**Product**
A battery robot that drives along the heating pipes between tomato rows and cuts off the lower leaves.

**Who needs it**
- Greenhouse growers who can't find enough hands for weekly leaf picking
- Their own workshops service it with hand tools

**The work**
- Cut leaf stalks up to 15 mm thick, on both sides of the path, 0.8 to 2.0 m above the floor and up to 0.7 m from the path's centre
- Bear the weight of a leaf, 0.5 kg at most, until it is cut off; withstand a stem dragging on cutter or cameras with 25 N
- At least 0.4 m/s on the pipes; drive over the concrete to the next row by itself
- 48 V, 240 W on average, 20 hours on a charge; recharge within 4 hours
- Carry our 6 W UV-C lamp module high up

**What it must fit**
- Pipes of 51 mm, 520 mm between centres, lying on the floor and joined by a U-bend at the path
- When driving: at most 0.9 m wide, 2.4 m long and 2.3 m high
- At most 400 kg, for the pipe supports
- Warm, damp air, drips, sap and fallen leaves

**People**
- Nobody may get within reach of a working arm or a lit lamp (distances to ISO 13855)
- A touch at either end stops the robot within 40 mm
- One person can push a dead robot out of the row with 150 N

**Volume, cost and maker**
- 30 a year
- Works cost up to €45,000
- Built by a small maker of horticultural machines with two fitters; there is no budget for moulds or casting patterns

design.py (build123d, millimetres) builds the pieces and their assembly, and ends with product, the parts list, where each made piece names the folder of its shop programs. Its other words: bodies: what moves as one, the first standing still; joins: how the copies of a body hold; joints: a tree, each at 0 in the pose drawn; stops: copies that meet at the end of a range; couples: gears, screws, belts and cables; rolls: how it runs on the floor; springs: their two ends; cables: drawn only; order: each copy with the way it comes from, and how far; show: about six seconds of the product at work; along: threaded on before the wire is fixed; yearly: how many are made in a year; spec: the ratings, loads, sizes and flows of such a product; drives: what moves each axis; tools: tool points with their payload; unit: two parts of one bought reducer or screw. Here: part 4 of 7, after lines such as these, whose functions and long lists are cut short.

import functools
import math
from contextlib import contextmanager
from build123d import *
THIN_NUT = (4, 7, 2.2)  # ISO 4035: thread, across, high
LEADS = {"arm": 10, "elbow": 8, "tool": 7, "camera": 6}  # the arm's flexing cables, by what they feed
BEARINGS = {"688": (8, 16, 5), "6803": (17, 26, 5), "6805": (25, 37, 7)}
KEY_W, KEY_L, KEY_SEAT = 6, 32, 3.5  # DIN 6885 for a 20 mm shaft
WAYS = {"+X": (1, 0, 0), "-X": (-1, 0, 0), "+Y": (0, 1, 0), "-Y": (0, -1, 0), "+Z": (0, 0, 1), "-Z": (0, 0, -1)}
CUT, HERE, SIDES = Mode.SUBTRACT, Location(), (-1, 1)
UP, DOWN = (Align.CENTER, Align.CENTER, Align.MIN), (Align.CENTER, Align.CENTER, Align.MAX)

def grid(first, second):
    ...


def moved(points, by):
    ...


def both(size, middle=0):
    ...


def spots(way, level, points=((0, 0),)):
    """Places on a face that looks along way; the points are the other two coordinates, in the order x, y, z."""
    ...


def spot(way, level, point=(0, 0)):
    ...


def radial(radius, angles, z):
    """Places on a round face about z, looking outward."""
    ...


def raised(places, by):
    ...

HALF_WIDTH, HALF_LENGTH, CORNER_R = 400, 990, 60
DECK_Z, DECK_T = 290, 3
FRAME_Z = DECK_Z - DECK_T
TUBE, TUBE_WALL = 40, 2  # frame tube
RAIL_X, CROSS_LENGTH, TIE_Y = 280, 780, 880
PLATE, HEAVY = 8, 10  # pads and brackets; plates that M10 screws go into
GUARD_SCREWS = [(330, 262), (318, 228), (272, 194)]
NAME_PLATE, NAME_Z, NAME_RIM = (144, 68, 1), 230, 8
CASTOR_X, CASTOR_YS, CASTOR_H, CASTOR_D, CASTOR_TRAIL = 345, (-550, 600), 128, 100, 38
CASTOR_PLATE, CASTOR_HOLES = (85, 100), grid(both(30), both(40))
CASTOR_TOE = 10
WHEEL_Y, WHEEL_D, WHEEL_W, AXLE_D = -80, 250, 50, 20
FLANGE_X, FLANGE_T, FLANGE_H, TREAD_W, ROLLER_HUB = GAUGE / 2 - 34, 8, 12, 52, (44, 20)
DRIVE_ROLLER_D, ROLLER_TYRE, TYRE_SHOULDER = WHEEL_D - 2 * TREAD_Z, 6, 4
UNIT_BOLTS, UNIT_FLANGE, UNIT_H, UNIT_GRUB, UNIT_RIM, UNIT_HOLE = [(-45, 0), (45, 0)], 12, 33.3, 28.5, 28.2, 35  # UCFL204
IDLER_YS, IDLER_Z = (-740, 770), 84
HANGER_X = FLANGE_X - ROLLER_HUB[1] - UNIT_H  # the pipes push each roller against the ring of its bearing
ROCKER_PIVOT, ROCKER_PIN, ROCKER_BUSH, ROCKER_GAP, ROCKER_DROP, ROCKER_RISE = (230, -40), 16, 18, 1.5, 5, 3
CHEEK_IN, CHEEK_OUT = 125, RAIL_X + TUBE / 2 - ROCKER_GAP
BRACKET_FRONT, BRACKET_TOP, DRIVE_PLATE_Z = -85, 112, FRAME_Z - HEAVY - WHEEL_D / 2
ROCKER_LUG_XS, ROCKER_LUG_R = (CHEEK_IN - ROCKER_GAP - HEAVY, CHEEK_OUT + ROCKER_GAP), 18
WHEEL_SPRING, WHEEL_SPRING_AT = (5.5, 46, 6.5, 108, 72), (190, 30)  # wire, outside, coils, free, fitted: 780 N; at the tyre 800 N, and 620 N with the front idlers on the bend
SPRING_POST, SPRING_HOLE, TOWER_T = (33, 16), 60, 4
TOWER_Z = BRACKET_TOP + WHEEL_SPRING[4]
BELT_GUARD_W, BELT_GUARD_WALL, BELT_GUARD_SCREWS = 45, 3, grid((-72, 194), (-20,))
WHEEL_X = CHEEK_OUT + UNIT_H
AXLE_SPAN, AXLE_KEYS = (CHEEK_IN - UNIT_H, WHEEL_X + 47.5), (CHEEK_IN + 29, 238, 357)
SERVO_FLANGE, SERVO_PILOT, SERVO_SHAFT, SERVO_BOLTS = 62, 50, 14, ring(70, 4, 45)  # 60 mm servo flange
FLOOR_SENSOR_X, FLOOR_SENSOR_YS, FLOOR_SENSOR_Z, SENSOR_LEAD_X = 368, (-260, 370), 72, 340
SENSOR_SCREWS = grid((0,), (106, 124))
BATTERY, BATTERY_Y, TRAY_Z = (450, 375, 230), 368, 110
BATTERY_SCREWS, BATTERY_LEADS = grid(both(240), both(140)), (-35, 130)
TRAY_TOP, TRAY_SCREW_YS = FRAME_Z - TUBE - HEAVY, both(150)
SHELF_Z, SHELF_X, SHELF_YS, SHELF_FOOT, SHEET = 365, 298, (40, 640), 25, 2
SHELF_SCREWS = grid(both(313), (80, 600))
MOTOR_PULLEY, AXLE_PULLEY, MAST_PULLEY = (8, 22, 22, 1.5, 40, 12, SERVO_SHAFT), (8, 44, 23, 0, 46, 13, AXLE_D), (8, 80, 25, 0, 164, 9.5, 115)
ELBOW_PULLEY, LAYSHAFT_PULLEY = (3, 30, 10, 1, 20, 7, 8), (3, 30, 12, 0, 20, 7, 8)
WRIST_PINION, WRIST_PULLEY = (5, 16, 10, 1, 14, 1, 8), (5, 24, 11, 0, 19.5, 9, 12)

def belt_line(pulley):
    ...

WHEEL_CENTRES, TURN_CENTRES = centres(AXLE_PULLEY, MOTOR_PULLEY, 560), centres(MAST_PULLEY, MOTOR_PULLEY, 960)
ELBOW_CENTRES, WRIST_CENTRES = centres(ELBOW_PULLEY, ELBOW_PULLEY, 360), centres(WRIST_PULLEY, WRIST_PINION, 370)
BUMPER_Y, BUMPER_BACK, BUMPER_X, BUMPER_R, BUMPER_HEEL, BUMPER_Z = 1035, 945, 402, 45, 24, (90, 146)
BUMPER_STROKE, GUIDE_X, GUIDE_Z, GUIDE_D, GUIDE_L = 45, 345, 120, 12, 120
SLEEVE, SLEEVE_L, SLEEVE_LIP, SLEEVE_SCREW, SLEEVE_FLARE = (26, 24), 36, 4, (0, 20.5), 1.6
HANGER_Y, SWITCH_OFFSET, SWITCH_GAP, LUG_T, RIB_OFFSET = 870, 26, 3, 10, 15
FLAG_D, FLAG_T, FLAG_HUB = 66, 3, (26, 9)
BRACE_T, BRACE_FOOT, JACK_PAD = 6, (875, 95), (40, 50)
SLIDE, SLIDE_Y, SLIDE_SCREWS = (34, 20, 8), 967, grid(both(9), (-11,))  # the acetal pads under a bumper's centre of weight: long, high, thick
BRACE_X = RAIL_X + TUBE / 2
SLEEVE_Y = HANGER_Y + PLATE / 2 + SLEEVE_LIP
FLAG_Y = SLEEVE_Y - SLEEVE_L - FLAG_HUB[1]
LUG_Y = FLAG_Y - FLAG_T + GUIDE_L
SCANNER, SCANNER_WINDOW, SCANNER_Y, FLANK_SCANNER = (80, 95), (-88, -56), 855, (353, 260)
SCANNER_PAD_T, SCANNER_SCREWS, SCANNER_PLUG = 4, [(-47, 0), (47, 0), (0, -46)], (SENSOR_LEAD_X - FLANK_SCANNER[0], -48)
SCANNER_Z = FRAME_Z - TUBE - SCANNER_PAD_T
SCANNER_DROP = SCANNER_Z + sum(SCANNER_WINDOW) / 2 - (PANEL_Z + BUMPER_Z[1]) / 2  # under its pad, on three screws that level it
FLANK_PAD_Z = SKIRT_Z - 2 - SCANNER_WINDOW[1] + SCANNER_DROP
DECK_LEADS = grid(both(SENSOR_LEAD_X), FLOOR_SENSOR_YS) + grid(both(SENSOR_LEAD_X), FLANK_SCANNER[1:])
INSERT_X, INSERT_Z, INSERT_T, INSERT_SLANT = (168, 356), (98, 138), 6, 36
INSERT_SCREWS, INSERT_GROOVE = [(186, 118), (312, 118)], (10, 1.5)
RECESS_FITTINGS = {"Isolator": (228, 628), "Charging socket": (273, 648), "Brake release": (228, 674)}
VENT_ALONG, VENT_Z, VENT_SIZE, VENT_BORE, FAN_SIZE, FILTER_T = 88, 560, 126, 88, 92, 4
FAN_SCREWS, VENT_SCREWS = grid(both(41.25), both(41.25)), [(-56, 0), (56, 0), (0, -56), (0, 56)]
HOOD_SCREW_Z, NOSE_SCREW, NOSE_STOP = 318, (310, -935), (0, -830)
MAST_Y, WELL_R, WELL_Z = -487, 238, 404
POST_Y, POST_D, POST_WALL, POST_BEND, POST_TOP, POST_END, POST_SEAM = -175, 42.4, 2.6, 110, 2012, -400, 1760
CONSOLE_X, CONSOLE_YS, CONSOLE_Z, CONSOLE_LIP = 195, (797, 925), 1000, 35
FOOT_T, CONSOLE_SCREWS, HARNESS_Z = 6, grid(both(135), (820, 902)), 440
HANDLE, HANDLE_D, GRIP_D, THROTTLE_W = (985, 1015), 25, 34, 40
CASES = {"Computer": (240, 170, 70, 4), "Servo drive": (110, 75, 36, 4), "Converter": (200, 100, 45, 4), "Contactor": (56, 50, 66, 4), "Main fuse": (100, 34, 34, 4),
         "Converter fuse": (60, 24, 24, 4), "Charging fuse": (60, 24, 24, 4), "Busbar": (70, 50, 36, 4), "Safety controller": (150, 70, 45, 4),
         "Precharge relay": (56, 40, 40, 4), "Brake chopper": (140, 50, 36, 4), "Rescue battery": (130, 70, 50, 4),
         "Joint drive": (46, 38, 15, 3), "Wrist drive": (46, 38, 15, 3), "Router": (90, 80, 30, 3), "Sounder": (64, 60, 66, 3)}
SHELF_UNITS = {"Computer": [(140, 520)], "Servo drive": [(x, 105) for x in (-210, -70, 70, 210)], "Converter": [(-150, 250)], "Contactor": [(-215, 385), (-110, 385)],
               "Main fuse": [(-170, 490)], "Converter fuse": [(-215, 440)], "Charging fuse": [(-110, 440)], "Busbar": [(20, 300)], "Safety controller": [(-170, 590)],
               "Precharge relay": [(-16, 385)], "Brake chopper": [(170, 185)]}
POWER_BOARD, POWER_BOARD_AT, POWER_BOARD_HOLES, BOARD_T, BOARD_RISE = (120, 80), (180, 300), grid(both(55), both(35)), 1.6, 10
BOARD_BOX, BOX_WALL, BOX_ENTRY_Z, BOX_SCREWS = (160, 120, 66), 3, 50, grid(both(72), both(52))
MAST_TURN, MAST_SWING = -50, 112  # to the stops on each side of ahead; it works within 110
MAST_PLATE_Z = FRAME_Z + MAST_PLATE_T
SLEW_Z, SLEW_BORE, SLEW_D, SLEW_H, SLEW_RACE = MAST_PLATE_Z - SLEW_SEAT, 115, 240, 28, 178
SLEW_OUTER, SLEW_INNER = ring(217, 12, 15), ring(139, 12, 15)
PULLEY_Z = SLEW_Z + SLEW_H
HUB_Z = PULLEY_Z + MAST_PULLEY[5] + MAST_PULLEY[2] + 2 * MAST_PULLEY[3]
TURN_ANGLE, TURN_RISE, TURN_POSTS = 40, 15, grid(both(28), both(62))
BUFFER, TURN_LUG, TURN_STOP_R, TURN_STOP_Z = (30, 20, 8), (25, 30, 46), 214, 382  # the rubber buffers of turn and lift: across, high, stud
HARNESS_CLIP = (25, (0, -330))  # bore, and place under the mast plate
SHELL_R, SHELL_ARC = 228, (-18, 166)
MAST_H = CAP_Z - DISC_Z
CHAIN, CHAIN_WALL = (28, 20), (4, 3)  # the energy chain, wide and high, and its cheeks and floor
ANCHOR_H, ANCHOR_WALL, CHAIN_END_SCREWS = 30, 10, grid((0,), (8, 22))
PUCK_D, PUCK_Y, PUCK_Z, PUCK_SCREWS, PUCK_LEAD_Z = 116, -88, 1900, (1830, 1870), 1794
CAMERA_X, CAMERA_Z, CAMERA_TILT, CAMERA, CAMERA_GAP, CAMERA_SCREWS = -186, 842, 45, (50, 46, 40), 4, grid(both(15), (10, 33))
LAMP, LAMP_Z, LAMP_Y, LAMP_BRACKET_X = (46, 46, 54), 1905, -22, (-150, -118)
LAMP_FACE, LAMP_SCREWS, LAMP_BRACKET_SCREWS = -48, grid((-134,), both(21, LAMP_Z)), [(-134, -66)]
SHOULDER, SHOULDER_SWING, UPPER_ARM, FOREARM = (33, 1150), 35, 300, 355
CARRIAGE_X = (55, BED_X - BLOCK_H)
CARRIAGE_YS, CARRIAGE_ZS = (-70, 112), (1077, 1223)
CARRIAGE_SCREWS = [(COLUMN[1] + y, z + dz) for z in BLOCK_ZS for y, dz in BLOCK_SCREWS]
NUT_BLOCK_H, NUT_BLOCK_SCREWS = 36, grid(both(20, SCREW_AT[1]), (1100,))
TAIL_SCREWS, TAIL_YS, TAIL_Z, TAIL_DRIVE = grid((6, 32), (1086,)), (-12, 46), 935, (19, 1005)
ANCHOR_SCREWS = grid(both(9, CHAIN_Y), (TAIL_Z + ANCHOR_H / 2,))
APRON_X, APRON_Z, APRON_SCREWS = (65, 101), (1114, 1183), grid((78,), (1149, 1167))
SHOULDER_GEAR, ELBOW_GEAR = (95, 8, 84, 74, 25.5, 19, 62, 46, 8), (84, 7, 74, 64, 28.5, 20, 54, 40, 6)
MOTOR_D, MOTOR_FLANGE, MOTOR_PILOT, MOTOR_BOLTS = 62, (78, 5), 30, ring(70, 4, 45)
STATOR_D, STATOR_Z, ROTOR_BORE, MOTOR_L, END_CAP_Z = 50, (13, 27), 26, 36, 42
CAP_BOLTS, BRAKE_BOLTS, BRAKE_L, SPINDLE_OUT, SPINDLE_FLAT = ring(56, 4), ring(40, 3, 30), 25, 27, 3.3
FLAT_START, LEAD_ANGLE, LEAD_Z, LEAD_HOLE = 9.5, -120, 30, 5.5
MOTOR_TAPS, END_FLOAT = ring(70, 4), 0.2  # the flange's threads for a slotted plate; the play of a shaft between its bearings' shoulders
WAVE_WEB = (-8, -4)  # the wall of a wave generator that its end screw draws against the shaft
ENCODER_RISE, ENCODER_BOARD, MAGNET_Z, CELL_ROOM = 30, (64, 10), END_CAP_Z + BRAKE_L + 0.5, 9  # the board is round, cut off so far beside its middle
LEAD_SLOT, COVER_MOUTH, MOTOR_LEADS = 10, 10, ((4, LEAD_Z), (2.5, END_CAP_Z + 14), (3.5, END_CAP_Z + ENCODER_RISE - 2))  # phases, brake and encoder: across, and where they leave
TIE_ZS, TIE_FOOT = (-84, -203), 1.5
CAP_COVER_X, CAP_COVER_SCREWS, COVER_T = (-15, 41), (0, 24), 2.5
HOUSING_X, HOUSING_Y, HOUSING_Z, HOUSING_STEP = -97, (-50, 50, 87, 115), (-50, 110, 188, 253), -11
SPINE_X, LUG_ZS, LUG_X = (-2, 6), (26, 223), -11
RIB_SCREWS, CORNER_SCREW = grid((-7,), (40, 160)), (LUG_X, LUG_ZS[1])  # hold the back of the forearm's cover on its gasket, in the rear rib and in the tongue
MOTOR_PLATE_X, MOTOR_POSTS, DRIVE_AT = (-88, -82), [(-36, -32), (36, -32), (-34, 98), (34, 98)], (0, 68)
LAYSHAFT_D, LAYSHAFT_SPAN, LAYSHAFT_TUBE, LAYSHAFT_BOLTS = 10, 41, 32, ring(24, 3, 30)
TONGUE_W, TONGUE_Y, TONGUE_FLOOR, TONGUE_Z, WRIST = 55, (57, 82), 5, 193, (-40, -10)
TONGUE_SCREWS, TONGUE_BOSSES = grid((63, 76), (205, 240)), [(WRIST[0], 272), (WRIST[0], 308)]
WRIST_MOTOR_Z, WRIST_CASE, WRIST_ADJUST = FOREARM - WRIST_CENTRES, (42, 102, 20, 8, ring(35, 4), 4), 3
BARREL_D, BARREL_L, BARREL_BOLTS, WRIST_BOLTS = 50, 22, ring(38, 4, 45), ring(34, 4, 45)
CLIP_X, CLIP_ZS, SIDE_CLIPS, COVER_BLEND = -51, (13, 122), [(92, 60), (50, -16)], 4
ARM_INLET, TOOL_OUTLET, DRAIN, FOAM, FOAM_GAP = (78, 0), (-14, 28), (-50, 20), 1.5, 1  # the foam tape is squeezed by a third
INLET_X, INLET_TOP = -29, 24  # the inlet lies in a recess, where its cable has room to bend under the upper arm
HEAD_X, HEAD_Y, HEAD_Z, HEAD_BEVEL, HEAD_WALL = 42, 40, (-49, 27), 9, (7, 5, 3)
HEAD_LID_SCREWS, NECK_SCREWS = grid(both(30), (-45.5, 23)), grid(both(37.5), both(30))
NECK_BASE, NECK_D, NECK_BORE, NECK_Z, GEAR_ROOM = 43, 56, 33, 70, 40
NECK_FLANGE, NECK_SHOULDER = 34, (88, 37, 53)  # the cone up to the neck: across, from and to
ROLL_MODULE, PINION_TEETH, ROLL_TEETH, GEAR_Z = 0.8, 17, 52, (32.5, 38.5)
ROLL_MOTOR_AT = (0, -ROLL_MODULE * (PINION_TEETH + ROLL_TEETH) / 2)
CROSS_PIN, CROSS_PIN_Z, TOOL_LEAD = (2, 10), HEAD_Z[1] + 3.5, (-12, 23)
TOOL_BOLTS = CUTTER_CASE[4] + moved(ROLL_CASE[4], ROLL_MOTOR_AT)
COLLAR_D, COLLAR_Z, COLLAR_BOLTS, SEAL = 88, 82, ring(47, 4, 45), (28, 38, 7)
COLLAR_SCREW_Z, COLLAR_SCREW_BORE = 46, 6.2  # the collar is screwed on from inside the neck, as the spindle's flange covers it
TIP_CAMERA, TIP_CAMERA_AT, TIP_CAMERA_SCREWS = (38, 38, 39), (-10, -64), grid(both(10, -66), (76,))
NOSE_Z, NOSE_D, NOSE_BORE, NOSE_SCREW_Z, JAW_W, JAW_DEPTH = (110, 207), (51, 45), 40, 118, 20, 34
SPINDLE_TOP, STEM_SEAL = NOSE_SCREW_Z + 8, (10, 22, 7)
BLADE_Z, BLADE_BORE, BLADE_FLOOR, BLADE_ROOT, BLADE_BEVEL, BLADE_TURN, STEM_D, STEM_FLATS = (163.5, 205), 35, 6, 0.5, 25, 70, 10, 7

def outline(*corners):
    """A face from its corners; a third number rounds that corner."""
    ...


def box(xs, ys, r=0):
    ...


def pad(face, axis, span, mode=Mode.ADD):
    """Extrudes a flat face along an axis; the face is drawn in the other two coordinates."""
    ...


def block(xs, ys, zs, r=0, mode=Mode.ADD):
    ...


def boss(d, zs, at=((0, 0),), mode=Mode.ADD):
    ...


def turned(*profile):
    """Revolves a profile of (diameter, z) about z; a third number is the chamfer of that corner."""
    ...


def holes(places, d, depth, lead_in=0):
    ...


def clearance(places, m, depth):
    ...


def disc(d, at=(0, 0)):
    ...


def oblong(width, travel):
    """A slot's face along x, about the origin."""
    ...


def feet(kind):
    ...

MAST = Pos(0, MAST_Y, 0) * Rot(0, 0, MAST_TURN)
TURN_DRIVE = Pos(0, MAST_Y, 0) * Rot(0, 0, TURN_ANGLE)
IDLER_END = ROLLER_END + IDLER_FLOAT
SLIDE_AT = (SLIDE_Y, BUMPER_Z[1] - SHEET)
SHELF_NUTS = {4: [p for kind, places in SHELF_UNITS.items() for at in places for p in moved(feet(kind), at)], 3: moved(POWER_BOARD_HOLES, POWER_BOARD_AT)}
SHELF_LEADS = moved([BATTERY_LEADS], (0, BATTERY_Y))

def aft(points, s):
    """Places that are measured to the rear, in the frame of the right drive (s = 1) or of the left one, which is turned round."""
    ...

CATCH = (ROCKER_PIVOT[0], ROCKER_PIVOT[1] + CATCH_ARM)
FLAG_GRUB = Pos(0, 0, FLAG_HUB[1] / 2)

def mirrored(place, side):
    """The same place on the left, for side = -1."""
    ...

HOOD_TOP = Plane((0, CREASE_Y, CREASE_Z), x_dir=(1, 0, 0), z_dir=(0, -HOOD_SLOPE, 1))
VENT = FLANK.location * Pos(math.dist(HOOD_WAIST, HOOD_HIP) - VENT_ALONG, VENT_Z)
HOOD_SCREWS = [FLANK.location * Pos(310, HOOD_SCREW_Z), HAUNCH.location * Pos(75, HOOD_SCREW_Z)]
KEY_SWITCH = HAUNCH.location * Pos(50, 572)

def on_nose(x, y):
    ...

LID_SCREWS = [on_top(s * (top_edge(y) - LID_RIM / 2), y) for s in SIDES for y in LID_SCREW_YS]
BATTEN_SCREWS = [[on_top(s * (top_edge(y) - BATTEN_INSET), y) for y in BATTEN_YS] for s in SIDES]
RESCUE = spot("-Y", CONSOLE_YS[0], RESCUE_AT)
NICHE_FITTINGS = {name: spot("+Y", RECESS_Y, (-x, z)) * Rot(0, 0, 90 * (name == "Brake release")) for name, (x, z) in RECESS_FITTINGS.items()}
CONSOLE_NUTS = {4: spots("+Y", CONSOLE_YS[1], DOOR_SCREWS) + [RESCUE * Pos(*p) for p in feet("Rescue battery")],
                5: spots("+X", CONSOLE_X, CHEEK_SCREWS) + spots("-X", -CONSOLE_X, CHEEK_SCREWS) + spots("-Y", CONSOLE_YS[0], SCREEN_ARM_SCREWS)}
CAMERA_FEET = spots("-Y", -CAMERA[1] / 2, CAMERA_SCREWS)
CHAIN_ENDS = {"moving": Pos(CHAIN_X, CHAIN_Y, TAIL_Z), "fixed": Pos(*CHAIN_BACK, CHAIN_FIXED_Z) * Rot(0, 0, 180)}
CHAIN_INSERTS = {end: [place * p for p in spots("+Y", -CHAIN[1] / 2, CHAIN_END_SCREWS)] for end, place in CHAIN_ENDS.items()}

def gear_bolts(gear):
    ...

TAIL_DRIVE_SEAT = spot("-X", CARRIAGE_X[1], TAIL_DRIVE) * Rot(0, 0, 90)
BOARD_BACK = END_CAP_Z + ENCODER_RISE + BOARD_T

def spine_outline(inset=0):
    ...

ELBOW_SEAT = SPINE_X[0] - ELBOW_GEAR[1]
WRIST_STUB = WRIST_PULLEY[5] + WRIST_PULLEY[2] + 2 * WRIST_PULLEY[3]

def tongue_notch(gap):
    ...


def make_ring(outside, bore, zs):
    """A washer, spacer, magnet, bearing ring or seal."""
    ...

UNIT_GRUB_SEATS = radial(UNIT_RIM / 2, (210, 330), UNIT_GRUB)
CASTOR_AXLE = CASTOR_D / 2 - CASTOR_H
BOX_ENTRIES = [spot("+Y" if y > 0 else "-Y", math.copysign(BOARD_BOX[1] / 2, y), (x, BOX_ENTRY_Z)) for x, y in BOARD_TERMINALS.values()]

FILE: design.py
def make_grip():
    length = CONSOLE_X - THROTTLE_W / 2 - 6
    with BuildPart() as grip:
        ribs = [(GRIP_D - drop, 8 + 12 * k + z) for k in range(13) for drop, z in ((0, 0), (2, 2), (2, 5), (0, 7))]
        turned((HANDLE_D - 0.8, 0), (GRIP_D, 0), *ribs, (GRIP_D, length), (HANDLE_D - 0.8, length))
    return grip.part


def make_throttle():
    with BuildPart() as throttle:
        pad(disc(42) + outline((0, 20), (-6, 34, 3), (-16, 10)) - disc(HANDLE_D), "Z", both(THROTTLE_W / 2 - 8))
    return throttle.part


def make_vent():
    with BuildPart() as vent:
        block(both(VENT_SIZE / 2), both(VENT_SIZE / 2), (0, 1.5), 5)
        for y in range(-36, 36, 12):
            block(both(33), (y, y + 8), (0, 1.5), mode=CUT)
            pad(outline((y + 11, 1), (y + 2, 6), (y + 2, 7), (y + 11, 2.2)), "X", both(34))
        clearance(spots("+Z", 1.5, FAN_SCREWS), 4, 1.5)
        clearance(spots("+Z", 1.5, VENT_SCREWS), 3, 1.5)
    return vent.part


def make_dust_screen():
    with BuildPart() as frame:
        block(both(FAN_SIZE / 2), both(FAN_SIZE / 2), (-FILTER_T, 0), 4)
        for y in range(-35, 36, 10):
            pad(disc(VENT_BORE) & box(both(FAN_SIZE), both(4, y)), "Z", (-FILTER_T, 0), CUT)
        clearance(spots("+Z", 0, FAN_SCREWS), 4, FILTER_T)
    return frame.part


def make_fan():
    with BuildPart() as fan:
        block(both(FAN_SIZE / 2), both(FAN_SIZE / 2), (-25, 0), 4)
        boss(VENT_BORE, (-25, 0), mode=CUT)
        boss(34, (-25, -3))
        for turn in range(0, 360, 60):
            pad(Rot(0, 0, turn) * outline((10, -4), (45, -2), (42, 16), (10, 6)), "Z", (-16, -13))
        holes(spots("+Z", 0, FAN_SCREWS), 4, 10)
    return fan.part


def make_camera(lens):
    width, height, depth = CAMERA
    with BuildPart() as camera:
        if lens:
            turned((0, depth), (21, depth), (21, depth + 5, 2), (0, depth + 5))
        else:
            block(both(width / 2), both(height / 2), (0, depth), 4)
            add(make_ring(30, 21, (depth, depth + 6)))
            boss(4.5, (depth, depth + 2), grid(both(19), both(17)))
            holes(CAMERA_FEET, 4, 8)
    return camera.part


TIP_CAMERA_SEATS = spots("+X", TIP_CAMERA_AT[0] + TIP_CAMERA[0] / 2, TIP_CAMERA_SCREWS)


def make_tip_camera():
    (x, y), low, front = TIP_CAMERA_AT, COLLAR_Z - TIP_CAMERA[2], TIP_CAMERA_AT[1] - TIP_CAMERA[1] / 2
    with BuildPart() as camera:
        block(both(TIP_CAMERA[0] / 2, x), both(TIP_CAMERA[1] / 2, y), (low, COLLAR_Z), 2)
        holes(spots("+Z", COLLAR_Z, [TIP_CAMERA_AT]), 16, 1.5)
        block(both(8, x), both(5, y), (low - 14, low), 2)  # plug
        pad(box(both(16, x), both(17, low + TIP_CAMERA[2] / 2), 1), "Y", (front - 1, front))  # lid, and its screws
        with Locations(*spots("-Y", front - 1, grid(both(10, x), both(11, low + TIP_CAMERA[2] / 2)))):
            Cylinder(1.8, 1, align=UP)
        holes(TIP_CAMERA_SEATS, 3, 6)
    return camera.part


LAMP_SEATS = spots("-Y", LAMP_FACE, LAMP_SCREWS)


def make_lamp():
    x = LAMP_BRACKET_X[0] - LAMP[0] / 2
    with BuildPart() as lamp:
        block(both(LAMP[0] / 2, x), both(LAMP[1] / 2, LAMP_Y), both(LAMP[2] / 2, LAMP_Z), 5)
        block((LAMP_BRACKET_X[0] - 8, LAMP_BRACKET_X[1] - 8), (LAMP_FACE, LAMP_FACE + 10), both(LAMP[2] / 2, LAMP_Z), 2)  # its lug
        holes(spots("-Z", LAMP_Z - LAMP[2] / 2, [(x, LAMP_Y)]), 32, 3)
        holes(LAMP_SEATS, 4, 8)
    return lamp.part


def make_puck():
    with BuildPart() as puck:
        turned((0, 0), (PUCK_D, 0, 2), (PUCK_D, 22), (PUCK_D - 14, 31), (PUCK_D - 50, 35), (0, 35))
        holes(spots("-Z", 0), 6, 12)
    return puck.part


def make_edge_trim():
    with BuildPart() as trim:
        turn = SHELL_ARC[0]
        revolve(Rot(0, 0, turn - 0.6) * (Plane.XZ * box((SHELL_R - 9, SHELL_R + 1.5), (0, MAST_H))), Axis.Z, 2.8)
        revolve(Rot(0, 0, turn) * (Plane.XZ * box((SHELL_R - SHEET, SHELL_R), (0, MAST_H))), Axis.Z, 5, mode=CUT)
    return trim.part


def make_cable_clip():
    with BuildPart() as clip:
        block(both(12), both(4), (0, 2), 1)
        pad(disc(10, (0, 5)) & box(both(6), (0, 12)) - disc(6.4, (0, 5.2)), "Y", both(3))
    return clip.part


def make_cable_tie():
    """Round the two cables on the upper arm, on its adhesive foot."""
    d = LEADS["elbow"]
    loop = lambda wall: Pos(0, TIE_FOOT + d / 2) * oblong(d + 2 * wall, LEADS["camera"])
    with BuildPart() as tie:
        block(both(24), both(2.5), (0, TIE_FOOT), 1)
        pad(loop(1.2) - loop(0.1), "Y", both(2))
    return tie.part


def make_cover_gasket():
    """On the rim of the forearm's cover, and round its notch for the tongue."""
    rim, top = SPINE_X[0] - FOAM_GAP, HOUSING_Z[3]
    with BuildPart() as gasket:
        pad(spine_outline() - spine_outline(COVER_T), "X", (rim, rim + FOAM))
        pad(tongue_notch(FOAM_GAP) & box((HOUSING_X, rim), both(150)), "Z", (top - COVER_T, top))
        pad(tongue_notch(FOAM_GAP - FOAM), "Z", (top - 2 * COVER_T, top), CUT)
    return gasket.part


def make_lead_seal():
    """Fills the slot of the motor's cover, round the three leads."""
    r = MOTOR_D / 2 + 2.5
    with BuildPart() as seal:
        block((r, r + 3), both(LEAD_SLOT / 2 + 1), (COVER_MOUTH, BOARD_BACK + 2))
        for d, z in MOTOR_LEADS:
            holes(radial(r + 3, [0], z), d, 3)
    return seal.part


# ================================================================ where each copy stands, in the order of assembly
# Set screws, and every screw in a wheel drive, the arm or a turning shaft, go in with medium thread-locker.
PLACES, BODIES, JOINS, SCREWS = {}, {"base": []}, [], {}
FRAMES, STEPS, CATCHES = [HERE], [[]], {}


def point(frame, *at):
    return [round(c, 3) for c in (frame * Pos(*at)).position]


def heading(frame, way):
    return [round(c, 5) for c in (frame * Pos(WAYS[way] if isinstance(way, str) else tuple(way))).position - frame.position]


@contextmanager
def within(frame):
    FRAMES.append(FRAMES[-1] * frame)
    yield
    FRAMES.pop()


@contextmanager
def aside(name, way, travel):
    """What is fitted inside is built on the bench, and comes in as one."""
    STEPS.append([])
    yield
    steps = STEPS.pop()
    STEPS[-1].append({"group": name, "steps": steps})
    put(["@" + name], way, travel)


def copy(name, body, place=HERE):
    PLACES.setdefault(name, []).append(FRAMES[-1] * place)
    BODIES.setdefault(body, []).append(f"{name}-{len(PLACES[name])}")
    return BODIES[body][-1]


def put(copies, way, travel):
    STEPS[-1].append({"put": copies, "from": heading(FRAMES[-1], way), "travel": travel})


def then(*moves):
    """The last step has a longer way in: these moves lead on from where it started."""
    step = STEPS[-1][-1]
    travel = step.pop("travel")
    step["path"] = [[round(c * travel, 3) for c in step.pop("from")], *(heading(FRAMES[-1], move) for move in moves)]


def join(how, first, *others):
    JOINS.extend([first, other, how] for other in others)


def fit(name, body, place=HERE, way="+Z", travel=40, **joins):
    label = copy(name, body, place)
    put([label], way, travel)
    for how, others in joins.items():
        join(how, label, *([others] if isinstance(others, str) else others))
    return label


def unit(parts, place=HERE, way="+Z", travel=40):
    """The parts of one bought unit, each on its body."""
    labels = [copy(name, body, place) for name, body in parts.items()]
    put(labels, way, travel)
    return labels


def several(name, body, places, travel):
    """Copies that come in along their own axes."""
    ways = {}
    for place in places:
        ways.setdefault(tuple(heading(place, "+Z")), []).append(copy(name, body, place))
    for way, labels in ways.items():
        put(labels, way, travel)
    return [label for labels in ways.values() for label in labels]


def screws(kind, m, length, body, places):
    SCREWS[name := f"{kind} screw M{m}x{length}"] = (kind, m, length)
    return several(name, body, places, length + 2 + 14 * (kind == "Set"))


def bearing(size, outer, inner, place, way, travel=20):
    return unit({f"Bearing {size} outer ring": outer, f"Bearing {size} inner ring": inner}, place, way, travel)


def belt(name, body, place):
    STEPS[-1].append({"put": [copy(name, body, place)], "in_place": "wound"})  # an endless belt, slid over the plain pulley while its motor is slack in its slots


def cased(kind, body, place, name=None, screw=6):
    with within(place):
        fit(name or kind, body, travel=30)
        screws("Cap", CASES[kind][3], screw, body, spots("+Z", SHEET, feet(kind)))


def fitting(name, place, outside=(), inside=()):
    back = {"Isolator": "Isolator body", "Charging socket": "Socket shell"}.get(name, "Contact block")
    for piece, seat, moves in ((name, place, outside), (back, place * spot("-Z", -SHEET), inside)):
        several(piece, "base", [seat], 15)
        if moves:
            then(*moves)


def seated(how, name, body, places, host, travel=10):
    for label in several(name, body, places, travel):
        join(how, label, host)


def clinch_nuts(m, places, sheet, t=SHEET, body="base"):
    seated("press", f"Clinch nut M{m}", body, [p * spot("-Z", -t) for p in places], sheet, 5)


def flange_bearing(body, axle, place):
    with within(place):
        unit({"Bearing unit housing": body, "Bearing unit ring": axle}, travel=90)
        several("Washer M10", body, spots("+Z", UNIT_FLANGE, UNIT_BOLTS), 25)
        screws("Cap", 10, 25, body, spots("+Z", UNIT_FLANGE + 2, UNIT_BOLTS))


def lock_ring(axle, place):
    """The two set screws of a bearing unit."""
    screws("Set", 6, 6, axle, [place * p for p in raised(UNIT_GRUB_SEATS, (AXLE_D - UNIT_RIM) / 2 + 6)])


def grub(m, length, body, place, shaft):
    """A set screw under the hub, bearing on a round shaft."""
    screws("Set", m, length, body, [place * spot("-Y", -shaft / 2 - length)])


def gear_motor(body, shaft, place, t):
    """A geared servo behind a plate, with its pulley."""
    with within(place):
        unit({"Gear motor": body, "Gear motor shaft": shaft}, way="-Z", travel=50)
        several("Washer M6", body, spots("+Z", t, SERVO_BOLTS), 10)
        screws("Cap", 6, t + 10, body, spots("+Z", t + 1.6, SERVO_BOLTS))
        fit("Motor pulley", shaft, Pos(0, 0, t + 1))
        grub(6, 10, shaft, Pos(0, 0, t + 1 + MOTOR_PULLEY[5] / 2), SERVO_SHAFT)


ENDS = {"rear": HERE, "front": Rot(0, 0, 180)}
DRIVES = {"right": Pos(0, WHEEL_Y, WHEEL_D / 2), "left": Pos(0, WHEEL_Y, WHEEL_D / 2) * Rot(0, 0, 180)}
ROCKERS = {"right": ("Drive bracket", 1), "left": ("Drive bracket left", -1)}
SPRING_SEATS = {"right": Pos(WHEEL_SPRING_AT[0], WHEEL_Y + WHEEL_SPRING_AT[1], WHEEL_D / 2), "left": Pos(-WHEEL_SPRING_AT[0], WHEEL_Y + WHEEL_SPRING_AT[1], WHEEL_D / 2)}
CASTORS = {f"{end} {side} castor": Pos(s * CASTOR_X, y, CASTOR_H) for end, y in zip(("front", "rear"), CASTOR_YS) for side, s in zip(("left", "right"), SIDES)}
SCANNERS = {**{end: frame * Pos(0, SCANNER_Y, SCANNER_Z) for end, frame in ENDS.items()},
            **{side: Pos(s * FLANK_SCANNER[0], FLANK_SCANNER[1], FLANK_PAD_Z) * Rot(0, 0, -90 * s) for side, s in zip(("left", "right"), SIDES)}}
CASTOR_SWING = {"rear left castor": -27}
TURN_MOTOR = TURN_DRIVE * Pos(TURN_CENTRES, 0, MAST_PLATE_Z + TURN_RISE)
SHOULDER_AT = MAST * Pos(0, *SHOULDER)
LINK = SHOULDER_AT * Rot(-SHOULDER_SWING, 0, 0)
FORE = LINK * Pos(0, 0, -UPPER_ARM) * Rot(SHOULDER_SWING, 0, 0)
TOOL = FORE * Pos(*WRIST, FOREARM)


def toed(castor):
    """The place of a castor's plate, turned outboard."""
    return castor * Rot(0, 0, -math.copysign(CASTOR_TOE, castor.position.X))

def lay_frame():
    deck = fit("Deck", "base", Pos(0, 0, DECK_Z))
    clinch_nuts(5, spots("+Z", DECK_Z, SHELF_SCREWS), deck, DECK_T)
    rails = [fit("Frame rail", "base", spot("+Y", DECK_T - HALF_LENGTH, (s * RAIL_X, FRAME_Z - TUBE / 2)), "-Z", weld=deck) for s in SIDES]
    for end in ENDS.values():
        with within(end):
            tie = fit("Frame tie", "base", spot("+X", TUBE / 2 - RAIL_X, (TIE_Y, FRAME_Z - TUBE / 2)), "-Z", 50, weld=[*rails, deck])
            fit("Scanner pad", "base", Pos(0, SCANNER_Y, SCANNER_Z), "-Z", weld=tie)
            for s, rail in zip(SIDES, rails if end is HERE else rails[::-1]):
                middle = s * (BRACE_X + BRACE_T / 2)
                gusset = fit("Bumper gusset", "base", Pos(middle - BRACE_T / 2, 0), "-Z", weld=rail)
                fit("Bumper hanger", "base", Pos(s * GUIDE_X, HANGER_Y, GUIDE_Z) * Rot(0, 0, 90 - 90 * s) * spot("-Y", 0), "-Z", weld=gusset)
                fit("Jack pad", "base", Pos(middle, *BRACE_FOOT), "-Z", weld=gusset)
    for y in CASTOR_YS + IDLER_YS:
        cross = fit("Cross member", "base", spot("+X", -CROSS_LENGTH / 2, (y, FRAME_Z - 1.5 * TUBE)), "-Z", weld=rails)
        for s in SIDES:
            if y in CASTOR_YS:
                post = fit("Castor post", "base", Pos(s * CASTOR_X, y, CASTOR_H + PLATE), "-Z", weld=cross)
                fit("Castor pad", "base", toed(Pos(s * CASTOR_X, y, CASTOR_H)), "-Z", weld=post)
            else:
                fit("Idler hanger", "base", spot("+X", s * (HANGER_X - HEAVY / 2) - HEAVY / 2, (y, IDLER_Z)), "-Z", weld=cross)
    plate = fit("Drive plate", "base", DRIVES["right"] * Pos(0, 0, DRIVE_PLATE_Z), "-Z", 50, weld=rails)
    for (side, frame), rail in zip(DRIVES.items(), rails[::-1]):
        for x, host in zip(ROCKER_LUG_XS, (plate, rail)):
            fit("Rocker lug", "base", frame * spot("+X", x, *aft([ROCKER_PIVOT], ROCKERS[side][1])), "-Z", weld=host)
        fit("Spring tower", "base", SPRING_SEATS[side] * Pos(0, 0, DRIVE_PLATE_Z + HEAVY), weld=plate)
        fit("Spring post", "base", SPRING_SEATS[side] * spot("-Z", TOWER_Z), "-Z", 60)
        screws("Cap", 6, 12, "base", [SPRING_SEATS[side] * Pos(0, 0, TOWER_Z + TOWER_T)])
    for s, rail in zip(SIDES, rails):
        fit("Tray bar", "base", spot("+Y", BATTERY_Y, (s * RAIL_X, TRAY_TOP + HEAVY / 2)), "-Z", weld=rail)
    fit("Console seat", "base", Pos(0, 0, DECK_Z), weld=deck)
    plate = fit("Mast plate", "base", Pos(0, MAST_Y, FRAME_Z), weld=rails)
    fit("Post socket", "base", Pos(0, POST_Y, MAST_PLATE_Z), weld=plate)
    for s in SIDES:
        fit("Stop post", "base", Pos(0, MAST_Y) * Rot(0, 0, s * MAST_SWING) * Pos(-s * (TURN_LUG[0] / 2 + BUFFER[1] + TUBE / 2), TURN_STOP_R, MAST_PLATE_Z), weld=plate)
    for s, way in zip(SIDES, ("-X", "+X")):
        skirt = fit("Skirt", "base", spot("+X", s * (HALF_WIDTH - DECK_T / 2) - DECK_T / 2), way, weld=deck)
        fit("Scanner pad", "base", SCANNERS["right" if s > 0 else "left"], "-Z", 70, weld=skirt)
        seats = [mirrored(place, s) * Pos(0, 0, -SHEET) for place in HOOD_SCREWS]
        for n, (name, place, seat) in enumerate([("Hood bracket", p, p) for p in seats] + [("Nose bracket", Pos(s * NOSE_SCREW[0], 0), on_nose(s * NOSE_SCREW[0], NOSE_SCREW[1]) * Pos(0, 0, -SHEET))]):
            with aside(f"hood bracket {way} {n + 1}", "+Z", 40):
                clinch_nuts(5, [seat], fit(name, "base", place, weld=deck), DECK_T)
    for end in ENDS.values():
        with within(end):
            fit("End panel", "base", Pos(0, HALF_LENGTH), "+Y", weld=[deck, *rails])


def lay_idlers():
    for name, frame in zip(("front idler", "rear idler"), IDLER_YS):
        ends = [Pos(0, frame, IDLER_Z) * turn for turn in ENDS.values()]
        seats = [end * spot("+X", HANGER_X) for end in ends]
        for seat in seats:
            flange_bearing("base", name, seat)
        fit("Idler axle", name, ends[0] * spot("+X", 0), "+X", 720)
        for end, seat in zip(ends, seats):
            lock_ring(name, seat)
            place = end * spot("+X", FLANGE_X)
            STEPS[-1].append({"put": [copy("Idler roller", name, place * Rot(0, 0, 90))], "path": [heading(end, (85, 0, 0)), [0, 0, -120]]})
            grub(6, 12, name, place * Pos(0, 0, -ROLLER_HUB[1] / 2), AXLE_D)
            several("Axle washer", name, [end * spot("+X", IDLER_END)], 10)
            several("Idler screw with thread lock", name, [end * spot("+X", IDLER_END + 2)], 16)


def lay_running_gear():
    for side, frame in DRIVES.items():
        rocker, wheel, along, pulley = side + " rocker", side + " wheel", lambda x, y=0: spot("+X", x, (y, 0)), CHEEK_IN + HEAVY + 1
        key = lambda x: fit("Key", wheel, along(x) * Pos(0, AXLE_D / 2 - KEY_SEAT), travel=10)
        name, s = ROCKERS[side]
        (pivot, catch), seat_at = aft([ROCKER_PIVOT, CATCH], s), Pos(WHEEL_SPRING_AT[0], s * WHEEL_SPRING_AT[1], BRACKET_TOP)
        with within(frame):
            with aside(side + " drive", "-Z", 260):
                bracket = fit(name, rocker)
                seated("press", "Rocker bush", rocker, [spot("-X", CHEEK_IN, pivot), spot("+X", CHEEK_OUT, pivot)], bracket, 15)
                fit("Spring post", rocker, seat_at, travel=10)
                screws("Cap", 6, 18, rocker, [seat_at * spot("-Z", -HEAVY)])
                gear_motor(rocker, side + " wheel motor", along(CHEEK_IN, WHEEL_CENTRES), HEAVY)
                with aside(side + " axle", "-Z", 160):
                    fit("Drive axle", wheel, along(0))
                    key(AXLE_KEYS[0]), key(AXLE_KEYS[1])
                    fit("Axle pulley", wheel, along(pulley), "-X", 90)
                    grub(6, 10, wheel, along(pulley + AXLE_PULLEY[5] / 2), AXLE_D)
                    hub = fit("Drive roller", wheel, along(FLANGE_X) * Rot(0, 0, 90), "+X", 190)
                    grub(6, 10, wheel, along(FLANGE_X - ROLLER_HUB[1] / 2), AXLE_D)
                    fit("Roller tyre", wheel, along(FLANGE_X + TYRE_SHOULDER), "+X", 160, glue=hub)
                belt("Wheel belt", rocker, along(pulley + belt_line(AXLE_PULLEY)))  # over the axle's free end, while that lies loose in the open slots of the cheeks
                for seat in (along(CHEEK_OUT), Rot(0, 0, 180) * along(-CHEEK_IN)):
                    flange_bearing(rocker, wheel, seat)
                    lock_ring(wheel, seat)
                key(AXLE_KEYS[2])
                unit({"Wheel centre": wheel, "Tyre": wheel}, along(WHEEL_X), "+X", 60)
                fit("Axle washer", wheel, along(WHEEL_X + WHEEL_W - 2), "+X", 10)
                screws("Cap", 6, 14, wheel, [along(WHEEL_X + WHEEL_W)])
                fit("Wheel spring", "base", seat_at)
            fit("Rocker pin", "base", spot("+X", 0, pivot), "+X", 300)
            for x in ROCKER_LUG_XS:
                grub(5, 10, "base", spot("+X", x + HEAVY / 2, pivot), ROCKER_PIN)
            CATCHES[side], = screws("Cap", 10, 12, rocker, [spot("-X", CHEEK_IN, catch)])
            then((-20, 0, 0), (0, 0, -160))
            with aside(side + " belt guard", "-Z", 130):
                guard = fit("Belt guard", rocker)
                seated("press", "Insert M5", rocker, spots("-X", CHEEK_IN + HEAVY, BELT_GUARD_SCREWS), guard)
            screws("Button", 5, 16, rocker, spots("-X", CHEEK_IN, BELT_GUARD_SCREWS))
            then((0, 0, -120))
    for name, frame in CASTORS.items():
        fork = frame * Rot(0, 0, CASTOR_SWING.get(name, 0))
        axle = fork * spot("+X", 0, (-CASTOR_TRAIL, CASTOR_AXLE))
        put([copy("Castor plate", "base", toed(frame)), copy("Castor fork", name, fork), copy("Castor centre", name + " wheel", axle), copy("Castor tread", name + " wheel", axle)], "-Z", 60)
        for x, y in CASTOR_HOLES:
            screws("Button", 8, 12, "base", [toed(frame) * spot("-Z", -3, (x, y))])
            then((0, 1.6 * y, 0), (0, 0, -110))
    for s, way in zip(SIDES, ("-X", "+X")):
        for y in FLOOR_SENSOR_YS:
            fit("Sensor bracket", "base", Pos(s * FLOOR_SENSOR_X, y, FLOOR_SENSOR_Z) * Rot(0, 0, 90 - 90 * s), "-Z", 70)
            screws("Button", 5, 8, "base", spots(way, s * HALF_WIDTH, moved(SENSOR_SCREWS, (y, 0))))
    several("Floor sensor", "base", spots("-Z", FLOOR_SENSOR_Z, grid(both(FLOOR_SENSOR_X), FLOOR_SENSOR_YS)), 35)
    seated("snap", "Grommet", "base", spots("+Z", DECK_Z, DECK_LEADS), "Deck-1")


def lay_scanners():
    """Each screw is turned until the scanner's plane is level; then one nut clamps the scanner's foot, and the other locks the screw in the pad."""
    for name, frame in SCANNERS.items():
        with within(frame), aside(name + " scanner", "-Z", 130):
            fit("Scanner", "base", Pos(0, 0, -SCANNER_DROP))
            screws("Cap", 4, 16, "base", spots("-Z", -SCANNER_DROP - 4, SCANNER_SCREWS))
            for z in (-SCANNER_DROP, -THIN_NUT[2]):
                several("Thin nut M4", "base", spots("+Z", z, SCANNER_SCREWS), 15)


def lay_ends():
    for k, (end, frame) in enumerate(ENDS.items()):
        body, guides = end + " bumper", grid(both(GUIDE_X), (GUIDE_Z,))
        with within(frame):
            for s, side in zip(SIDES, ("left", "right")):
                points = [(s * x, z) for x, z in GUARD_SCREWS]
                with aside(f"{end} corner {side}", "+Y", 110):
                    guard = fit("Corner guard " + side, "base")
                    seated("press", "Insert M4", "base", spots("-Y", HALF_LENGTH, points), guard)
                screws("Button", 4, 8, "base", spots("-Y", HALF_LENGTH - DECK_T, points))
                then((0, 0, -200))
            fit("Name plate", "base", spot("-Y", HALF_LENGTH - DECK_T, (0, NAME_Z)), "-Y", 20, glue=f"End panel-{k + 1}")
            then((0, 0, -200))
            for s, way in zip(SIDES, ("+X", "-X")):
                fit("Slide pad", "base", Pos(s * (BRACE_X - SLIDE[2] / 2), *SLIDE_AT), "+Y")
                screws("Button", 4, 14, "base", spots(way, s * (BRACE_X - SLIDE[2]), moved(SLIDE_SCREWS, SLIDE_AT)))
            for x, z in guides:
                fit("Guide sleeve", "base", Pos(x, SLEEVE_Y, z), "+Y", 70)
            screws("Button", 5, 12, "base", spots("+Y", SLEEVE_Y, moved(guides, SLEEVE_SCREW)))
            several("Bumper switch", "base", spots("-Y", HANGER_Y - PLATE / 2, grid(both(GUIDE_X + SWITCH_OFFSET), (GUIDE_Z,))), 25)
            several("Bumper spring", "base", spots("+Y", SLEEVE_Y, guides), 30)
            with aside(body, "+Y", 120):
                top = fit("Bumper top", body)
                band = fit(end.capitalize() + " bumper band", body, way="-Z", weld=top)
                for s, at in zip(SIDES, guides):
                    lug = fit("Bumper lug", body, spot("-Y", LUG_Y + LUG_T / 2, at), "-Z", weld=top)
                    fit("Bumper rib", body, Pos(s * (GUIDE_X - RIB_OFFSET), 0), "-Z", 70, weld=[top, band, lug])
                if end == "front":
                    points = [(s * x, z) for s in SIDES for x, z in INSERT_SCREWS]
                    clinch_nuts(4, spots("+Y", BUMPER_Y, points), band, body=body)
                    for s in SIDES:
                        fit("Bumper insert", body, Pos(0, BUMPER_Y + INSERT_T / 2) * Rot(0, 0, 90 - 90 * s), "+Y")
                    screws("Button", 4, 10, body, spots("+Y", BUMPER_Y + INSERT_T - INSERT_GROOVE[1], points))
            for n, at in enumerate(guides, 1):
                with within(spot("+Y", FLAG_Y, at) * Rot(0, 0, 180)), aside(f"{end} guide {n}", "-Z", GUIDE_L + 20):
                    fit("Guide bolt", body, spot("-Z", -FLAG_T))
                    fit("Bumper flag", body, travel=GUIDE_L + 20)
                    grub(4, 6, body, FLAG_GRUB, GUIDE_D)
                then((0, 0, -170))


def lay_electrics():
    with within(Pos(0, BATTERY_Y, TRAY_Z + DECK_T)), aside("battery", "-Z", 270):
        clinch_nuts(6, spots("+Z", 0, BATTERY_SCREWS), fit("Battery tray", "base", Pos(0, 0, -DECK_T)), DECK_T)
        fit("Battery", "base", travel=150)
        screws("Cap", 6, 12, "base", spots("+Z", 4, BATTERY_SCREWS))
    screws("Cap", 8, 12, "base", spots("-Z", TRAY_TOP - DECK_T, moved(grid(both(RAIL_X), TRAY_SCREW_YS), (0, BATTERY_Y))))
    with aside("shelf", "+Z", 100):
        shelf = fit("Shelf", "base", Pos(0, 0, DECK_Z))
        for m, points in SHELF_NUTS.items():
            clinch_nuts(m, spots("+Z", SHELF_Z, points), shelf)
        seated("snap", "Harness grommet", "base", spots("+Z", SHELF_Z, SHELF_LEADS), shelf)
        for kind, places in SHELF_UNITS.items():
            for at in places:
                cased(kind, "base", Pos(*at, SHELF_Z))
        with within(Pos(*POWER_BOARD_AT, SHELF_Z)):
            case = fit("Board box", "base", travel=20)
            seated("snap", "Small grommet", "base", BOX_ENTRIES, case)
            several("Board standoff", "base", spots("+Z", BOX_WALL, POWER_BOARD_HOLES), 80)
            fit("Power board", "base", Pos(0, 0, BOX_WALL + BOARD_RISE), travel=70)
            screws("Cap", 3, 6, "base", spots("+Z", BOX_WALL + BOARD_RISE + BOARD_T, POWER_BOARD_HOLES))
            fit("Board box lid", "base", travel=20)
            screws("Button", 4, 12, "base", spots("+Z", BOARD_BOX[2] + BOX_WALL, BOX_SCREWS))
    screws("Button", 5, 8, "base", spots("+Z", DECK_Z + SHEET, SHELF_SCREWS))


def lay_turntable():
    with within(MAST):
        put([copy("Slewing outer ring", "base", Pos(0, 0, SLEW_Z) * Rot(0, 0, -MAST_TURN)), copy("Slewing inner ring", "mast", Pos(0, 0, SLEW_Z))], "+Z", 40)
        screws("Cap", 8, 30, "base", [Rot(0, 0, -MAST_TURN) * p for p in spots("+Z", PULLEY_Z - 8.6, SLEW_OUTER)])
        fit("Mast pulley", "mast", Pos(0, 0, PULLEY_Z))
        fit("Mast hub", "mast", Pos(0, 0, HUB_Z), travel=50)
    with within(Pos(*HARNESS_CLIP[1], FRAME_Z)):
        fit("Harness clip", "base", way="-Z", travel=300)
        screws("Button", 5, 10, "base", spots("-Z", -2, [(20, 0)]))
    with within(TURN_MOTOR):
        several("Motor spacer", "base", spots("+Z", -TURN_RISE, TURN_POSTS), 20)
        with aside("turn drive", "+Z", 260):
            fit("Turn motor plate", "base")
            gear_motor("base", "turn motor", HERE, PLATE)
        screws("Cap", 6, 30, "base", spots("+Z", PLATE, TURN_POSTS))
    belt("Turn belt", "base", TURN_DRIVE * Pos(0, 0, PULLEY_Z + belt_line(MAST_PULLEY)))


def lay_covers():
    with aside("console", "+Z", 60):
        body = fit("Console body", "base")
        for m, places in CONSOLE_NUTS.items():
            clinch_nuts(m, places, body)
        seated("snap", "Harness grommet", "base", spots("-Y", CONSOLE_YS[0], [(0, HARNESS_Z)]), body)
        fit("Console foot", "base", Pos(0, 0, DECK_Z + HEAVY), "-Z", weld=body)
        fit("Niche right", "base", way="+X", weld=body)
        fit("Niche left", "base", way="-X", weld=body)
        cased("Rescue battery", "base", RESCUE)
    screws("Cap", 8, 14, "base", spots("+Z", DECK_Z + HEAVY + FOOT_T, CONSOLE_SCREWS))
    with aside("hood", "+Z", 750):
        top = fit("Hood top", "base")
        fit("Well collar", "base", Pos(0, MAST_Y), "-Z", weld=top)
        for side, way in (("right", "+X"), ("left", "-X")):
            panel = fit("Hood side " + side, "base", way=way, weld=top)
            fit("Hood corner " + side, "base", way="+Y", weld=[top, panel])
        for first, last in BATTEN_SCREWS:
            fit("Hood batten", "base", Plane(first.position, last.position - first.position, HOOD_TOP.z_dir).offset(-SHEET).location, "-Z", 20)
            screws("Button", 4, 8, "base", [first, last])
        clinch_nuts(4, LID_SCREWS, top)
        fit("Lid gasket", "base", travel=10, glue=top)
        for s in SIDES:
            with within(mirrored(VENT, s)):
                fit("Vent", "base", travel=20)
                screws("Button", 3, 8, "base", spots("+Z", 1.5, VENT_SCREWS))
                several("Lock nut M3", "base", spots("-Z", -SHEET, VENT_SCREWS), 8)
                fit("Dust screen", "base", Pos(0, 0, -SHEET), "-Z", 20)
                fit("Fan", "base", Pos(0, 0, -SHEET - FILTER_T), "-Z", 20)
                screws("Button", 4, 16, "base", spots("+Z", 1.5, FAN_SCREWS))
        fitting("Emergency stop", on_nose(*NOSE_STOP))
    screws("Button", 5, 8, "base", [mirrored(p, s) for s in SIDES for p in HOOD_SCREWS] + [on_nose(s * NOSE_SCREW[0], NOSE_SCREW[1]) for s in SIDES])
    fitting("Key switch", mirrored(KEY_SWITCH, -1), inside=[(0, -130, 0), (70, 0, 0), (0, 0, 300)])
    for name, (x, _) in RECESS_FITTINGS.items():
        fitting(name, NICHE_FITTINGS[name], [(0, 220, 0)], [(0, -45, -12 * (name == "Brake release")), (x - 150, 0, 0), (0, 0, 250)])


def servo(body, rotor, place):
    """The frameless motor with its brake and encoder, on the bench."""
    with within(place):
        housing = fit("Motor housing", body)
        seated("press", "Lead bush", body, radial(MOTOR_D / 2, [LEAD_ANGLE], LEAD_Z), housing)
        fit("Stator", body, glue=housing)
        with aside(rotor, "+Z", 70):
            shaft = fit("Rotor shaft", rotor)
            fit("Rotor magnets", rotor, travel=60, glue=shaft)
            for z, way in ((1, "-Z"), (MOTOR_L - 2, "+Z")):
                join("press", shaft, bearing("688", body, rotor, Pos(0, 0, z), way, 40)[1])
        fit("Motor end cap", body)
        screws("Cap", 3, 12, body, spots("+Z", END_CAP_Z, CAP_BOLTS[1::2]))
        several("Encoder standoff", body, spots("+Z", END_CAP_Z, CAP_BOLTS[::2]), 15)
        unit({"Brake": body, "Brake disc": rotor}, Pos(0, 0, END_CAP_Z))
        screws("Cap", 3, 30, body, spots("+Z", END_CAP_Z + BRAKE_L, BRAKE_BOLTS))
        fit("Encoder magnet", rotor, Pos(0, 0, MAGNET_Z), glue=shaft)
        fit("Encoder board", body, spot("-Z", BOARD_BACK))
        if body == "forearm":  # at the shoulder the cover's screws hold the board
            screws("Button", 3, 6, body, spots("+Z", BOARD_BACK, CAP_BOLTS[::2]))


def chain_end(end, body):
    with within(CHAIN_ENDS[end]):
        fit(f"Chain {end} end", body, way="+Y", travel=25)
        screws("Button", 4, 8, body, spots("+Y", CHAIN_WALL[1] - CHAIN[1] / 2, CHAIN_END_SCREWS))


def lay_carriage():
    near, far = CARRIAGE_X
    gear, motor = spot("-X", near, SHOULDER), spot("+X", far, SHOULDER)
    with aside("carriage", "-X", 120):
        fit("Carriage", "carriage")
        with within(gear):
            put([copy("Shoulder gear", "carriage"), copy("Shoulder gear output", "upper arm", Rot(0, 0, SHOULDER_SWING)), copy("Shoulder wave generator", "shoulder rotor", Rot(0, 0, 180))], "+Z", 40)
            screws("Cap", 3, 16, "carriage", spots("+Z", SHOULDER_GEAR[1], gear_bolts(SHOULDER_GEAR)))
        with aside("shoulder motor", "+X", 35):
            servo("carriage", "shoulder rotor", motor)
        with within(motor):
            screws("Cap", 3, 12, "carriage", spots("+Z", MOTOR_FLANGE[1], MOTOR_BOLTS))
            fit("Motor gasket", "carriage", Pos(0, 0, COVER_MOUTH + 1), travel=80, glue="Motor housing-1")
            fit("Lead seal", "carriage", Rot(0, 0, LEAD_ANGLE), heading(Rot(0, 0, LEAD_ANGLE), "+X"), 10, glue=fit("Motor cover", "carriage", travel=80))
            screws("Button", 3, 20, "carriage", spots("+Z", BOARD_BACK + CELL_ROOM + COVER_T, CAP_BOLTS[::2]))
        screws("Cap", 3, 10, "shoulder rotor", [gear * Pos(0, 0, WAVE_WEB[1])])
        then((-25, 0, 0))
        with aside("tail", "+X", 30):
            clinch_nuts(3, [TAIL_DRIVE_SEAT * Pos(*p) for p in feet("Joint drive")], fit("Carriage tail", "carriage"), body="carriage")
            cased("Joint drive", "carriage", TAIL_DRIVE_SEAT)
            with aside("chain anchor", "-X", 30):
                seated("press", "Insert M4", "carriage", spots("+X", far, ANCHOR_SCREWS) + CHAIN_INSERTS["moving"], fit("Chain anchor", "carriage"))
                chain_end("moving", "carriage")
            screws("Button", 4, 8, "carriage", spots("+X", far + SHEET, ANCHOR_SCREWS))
        screws("Button", 4, 10, "carriage", spots("+X", far + SHEET, TAIL_SCREWS))
    screws("Cap", 5, 20, "carriage", spots("-X", near + 20, CARRIAGE_SCREWS))
    screws("Cap", 5, 25, "carriage", spots("-X", near + 20, NUT_BLOCK_SCREWS))
    fit("Carriage apron", "carriage", way="-Y")
    screws("Cap", 3, 10, "carriage", spots("-Y", CARRIAGE_YS[0] - 6, APRON_SCREWS))


def lay_tool(head):
    """The gear motors, the neck and the shear, on the tool block."""
    top = HEAD_Z[1]
    for name, at, body, turn in (("Cutter", (0, 0), "blade", 0), ("Roll", ROLL_MOTOR_AT, "roll motor", PINION_TURN)):
        place = Pos(*at, top - HEAD_WALL[1])
        put([copy(name + " motor", "wrist", place), copy(name + " motor shaft", body, place * Rot(0, 0, turn))], "-Z", 2.5)
        then((0, -70, 0))
    screws("Button", 3, 10, "wrist", spots("+Z", top, TOOL_BOLTS))
    seated("snap", "Tool grommet", "wrist", spots("-Z", HEAD_Z[0], [TOOL_LEAD]), head)
    for name, body, motor, place in (("Roll pinion", "roll motor", "Roll", Pos(*ROLL_MOTOR_AT) * Rot(0, 0, PINION_TURN)), ("Blade stem", "blade", "Cutter", HERE)):
        hub = fit(name, body, place, travel=15)
        pin, = several("Cross pin", body, [place * p for p in radial(CROSS_PIN[1] / 2, [0], CROSS_PIN_Z)], 50)
        join("press", pin, hub, motor + " motor shaft-1")
    with aside("neck", "+Z", 150):
        fit("Neck", "wrist")
        with aside("roll spindle", "+Z", 50):  # the spindle stands head down on the anvil, and each bearing is pressed on by its inner ring
            spindle = fit("Roll spindle", "nose")
            with aside("camera collar", "-Z", 60):
                collar = fit("Camera collar", "wrist")
                fit("Roll seal", "wrist", Pos(0, 0, COLLAR_Z - SEAL[2]), press=collar)
            join("press", spindle, bearing("6805", "wrist", "nose", Pos(0, 0, NECK_Z - BEARINGS["6805"][2]), "-Z", 45)[1])
            fit("Spindle spacer", "nose", way="-Z")
            fit("Neck spacer", "wrist", way="-Z")
            join("press", spindle, bearing("6805", "wrist", "nose", Pos(0, 0, NECK_BASE), "-Z", 25)[1])
        screws("Cap", 3, 30, "wrist", spots("-Z", COLLAR_SCREW_Z, COLLAR_BOLTS))
        fit("Roll gear", "nose", way="-Z", travel=25, press=spindle)
    screws("Cap", 3, 14, "wrist", spots("+Z", NECK_FLANGE, NECK_SCREWS))
    fit("Stem seal", "nose", Pos(0, 0, SPINDLE_TOP - STEM_SEAL[2]), travel=55, press=spindle)
    fit("Nose", "nose", travel=70)
    screws("Button", 3, 10, "nose", radial(NOSE_D[0] / 2, (0, 180), NOSE_SCREW_Z))
    fit("Blade", "blade", travel=55)
    fit("End washer", "blade", Pos(0, 0, BLADE_Z[0] + BLADE_FLOOR), travel=45)
    screws("Button", 4, 10, "blade", spots("+Z", BLADE_Z[0] + BLADE_FLOOR + 1))
    fit("Tool lid", "wrist", way="-Y")
    screws("Cap", 2, 6, "wrist", spots("-Y", -HEAD_Y - SHEET, HEAD_LID_SCREWS))
    fit("Tip camera", "wrist", way="-Y", travel=50)
    screws("Button", 3, 12, "wrist", raised(TIP_CAMERA_SEATS, 8))


PINION_TURN = 90 - 4.5 * 360 / PINION_TEETH
SIDE_RUN = Vector(0, *SIDE_CLIPS[1]) - Vector(0, *SIDE_CLIPS[0])
SIDE_CLIP_SEATS = [Location(Plane((HOUSING_X, *at), x_dir=SIDE_RUN.cross(Vector(WAYS["-X"])), z_dir=WAYS["-X"])) for at in SIDE_CLIPS]

def lay_forearm():
    inner, outer = SPINE_X
    front, floor = TONGUE_Y[0], TONGUE_Y[0] + TONGUE_FLOOR
    fit("Forearm spine", "forearm")
    with within(spot("+X", ELBOW_SEAT)):
        put([copy("Elbow gear", "forearm"), copy("Elbow gear output", "upper arm", Rot(0, 0, -SHOULDER_SWING)), copy("Elbow wave generator", "elbow input")], "-Z", 40)
        screws("Cap", 3, 14, "forearm", spots("-Z", 0, gear_bolts(ELBOW_GEAR)))
    cased("Joint drive", "forearm", spot("-X", inner, DRIVE_AT))
    several("Forearm standoff", "forearm", spots("-X", inner, MOTOR_POSTS), 12)
    with aside("elbow drive", "-X", 90):
        fit("Elbow motor plate", "forearm")
        with within(spot("+X", MOTOR_PLATE_X[1])):
            with aside("layshaft", "+Z", 35):
                shaft = fit("Elbow layshaft", "elbow input")
                for z, way in ((0, "-Z"), (LAYSHAFT_SPAN - BEARINGS["688"][2], "+Z")):
                    join("press", shaft, bearing("688", "forearm", "elbow input", Pos(0, 0, z), way, 40)[1])
            fit("Layshaft housing", "forearm", travel=70)
        screws("Button", 3, 12, "forearm", spots("-X", MOTOR_PLATE_X[0], LAYSHAFT_BOLTS))
        with aside("elbow motor", "+X", 35):
            servo("forearm", "elbow rotor", spot("+X", MOTOR_PLATE_X[1], (0, ELBOW_CENTRES)))
        screws("Button", 3, 12, "forearm", spots("-X", MOTOR_PLATE_X[0], moved(MOTOR_TAPS, (0, ELBOW_CENTRES))))
        cased("Wrist drive", "forearm", spot("+X", MOTOR_PLATE_X[1], DRIVE_AT))
    screws("Button", 4, 12, "forearm", spots("-X", MOTOR_PLATE_X[0], MOTOR_POSTS))
    screws("Cap", 3, 10, "elbow input", spots("+X", ELBOW_SEAT + WAVE_WEB[1]))
    then((25, 0, 0))
    for name, body, z in (("Layshaft pulley", "elbow input", 0), ("Elbow pulley", "elbow rotor", ELBOW_CENTRES)):
        place = spot("-X", MOTOR_PLATE_X[1] - FLAT_START, (0, z)) * Rot(0, 0, 180)
        fit(name, body, place, "-X", 25)
        grub(3, 5, body, place * Pos(0, 0, ELBOW_PULLEY[5] / 2), 8)
    belt("Elbow belt", "forearm", spot("+X", MOTOR_PLATE_X[1] - FLAT_START - belt_line(ELBOW_PULLEY)) * Rot(0, 0, 90))
    with aside("tongue", "-X", 30):
        fit("Tongue", "forearm")
        with within(spot("-Y", front, (WRIST[0], FOREARM))):
            with aside("wrist barrel", "+Z", 30):
                fit("Wrist barrel", "forearm")
                with aside("wrist shaft", "+Z", 50):
                    shaft = fit("Wrist shaft", "wrist")
                    join("press", shaft, bearing("6803", "forearm", "wrist", Pos(0, 0, BARREL_L - BEARINGS["6803"][2]), "-Z", 45)[1])
                    fit("Wrist spacer", "wrist", way="-Z")
                join("press", shaft, bearing("6803", "forearm", "wrist", HERE, "-Z", 30)[1])
            screws("Cap", 3, 12, "forearm", spots("-Z", -TONGUE_FLOOR, BARREL_BOLTS))
            fit("Wrist pulley", "wrist", Rot(0, 180, 0), "-Z", 30)
            fit("End washer", "wrist", spot("-Z", -WRIST_STUB), "-Z", 10)
            screws("Button", 4, 10, "wrist", spots("-Z", -WRIST_STUB - 1))
        with within(spot("+Y", front, (WRIST[0], WRIST_MOTOR_Z))):
            _, shaft = unit({"Wrist motor": "forearm", "Wrist motor shaft": "wrist motor"}, way="-Z", travel=30)
            screws("Button", 4, 10, "forearm", spots("+Z", TONGUE_FLOOR, WRIST_CASE[4]))
            fit("Wrist pinion", "wrist motor", Pos(0, 0, belt_line(WRIST_PULLEY) - belt_line(WRIST_PINION)), travel=25, glue=shaft)
        belt("Wrist belt", "forearm", spot("-Y", front + belt_line(WRIST_PULLEY), (WRIST[0], FOREARM)) * Rot(0, 0, -90))
        fit("Tongue lid", "forearm", way="+Y")
        screws("Button", 3, 8, "forearm", spots("+Y", TONGUE_Y[1] + SHEET, TONGUE_BOSSES))
    screws("Button", 4, 16, "forearm", spots("+X", outer, TONGUE_SCREWS))
    with aside("forearm cover", "-X", 130):
        cover = fit("Forearm cover", "forearm")
        fit("Cover gasket", "forearm", way="+X", travel=80, glue=cover)
        seated("snap", "Elbow grommet", "forearm", spots("+X", INLET_X, [ARM_INLET]), cover)
        seated("snap", "Tool grommet", "forearm", spots("+Z", HOUSING_Z[3], [TOOL_OUTLET]), cover)
    screws("Button", 3, 8, "forearm", spots("-Y", HOUSING_Y[0], grid((LUG_X,), LUG_ZS)) + spots("+Y", HOUSING_Y[1], RIB_SCREWS))
    screws("Button", 3, 10, "forearm", [spot("+Y", HOUSING_Y[2], CORNER_SCREW)])
    seated("glue", "Cable clip", "forearm", spots("-Y", HOUSING_Y[0], grid((CLIP_X,), CLIP_ZS)) + SIDE_CLIP_SEATS, cover)
    with within(Pos(*WRIST, FOREARM)):
        head = fit("Tool block", "wrist", way="-Y")
        screws("Cap", 3, 10, "wrist", spots("-Y", HEAD_Y - HEAD_WALL[0], WRIST_BOLTS))
        lay_tool(head)
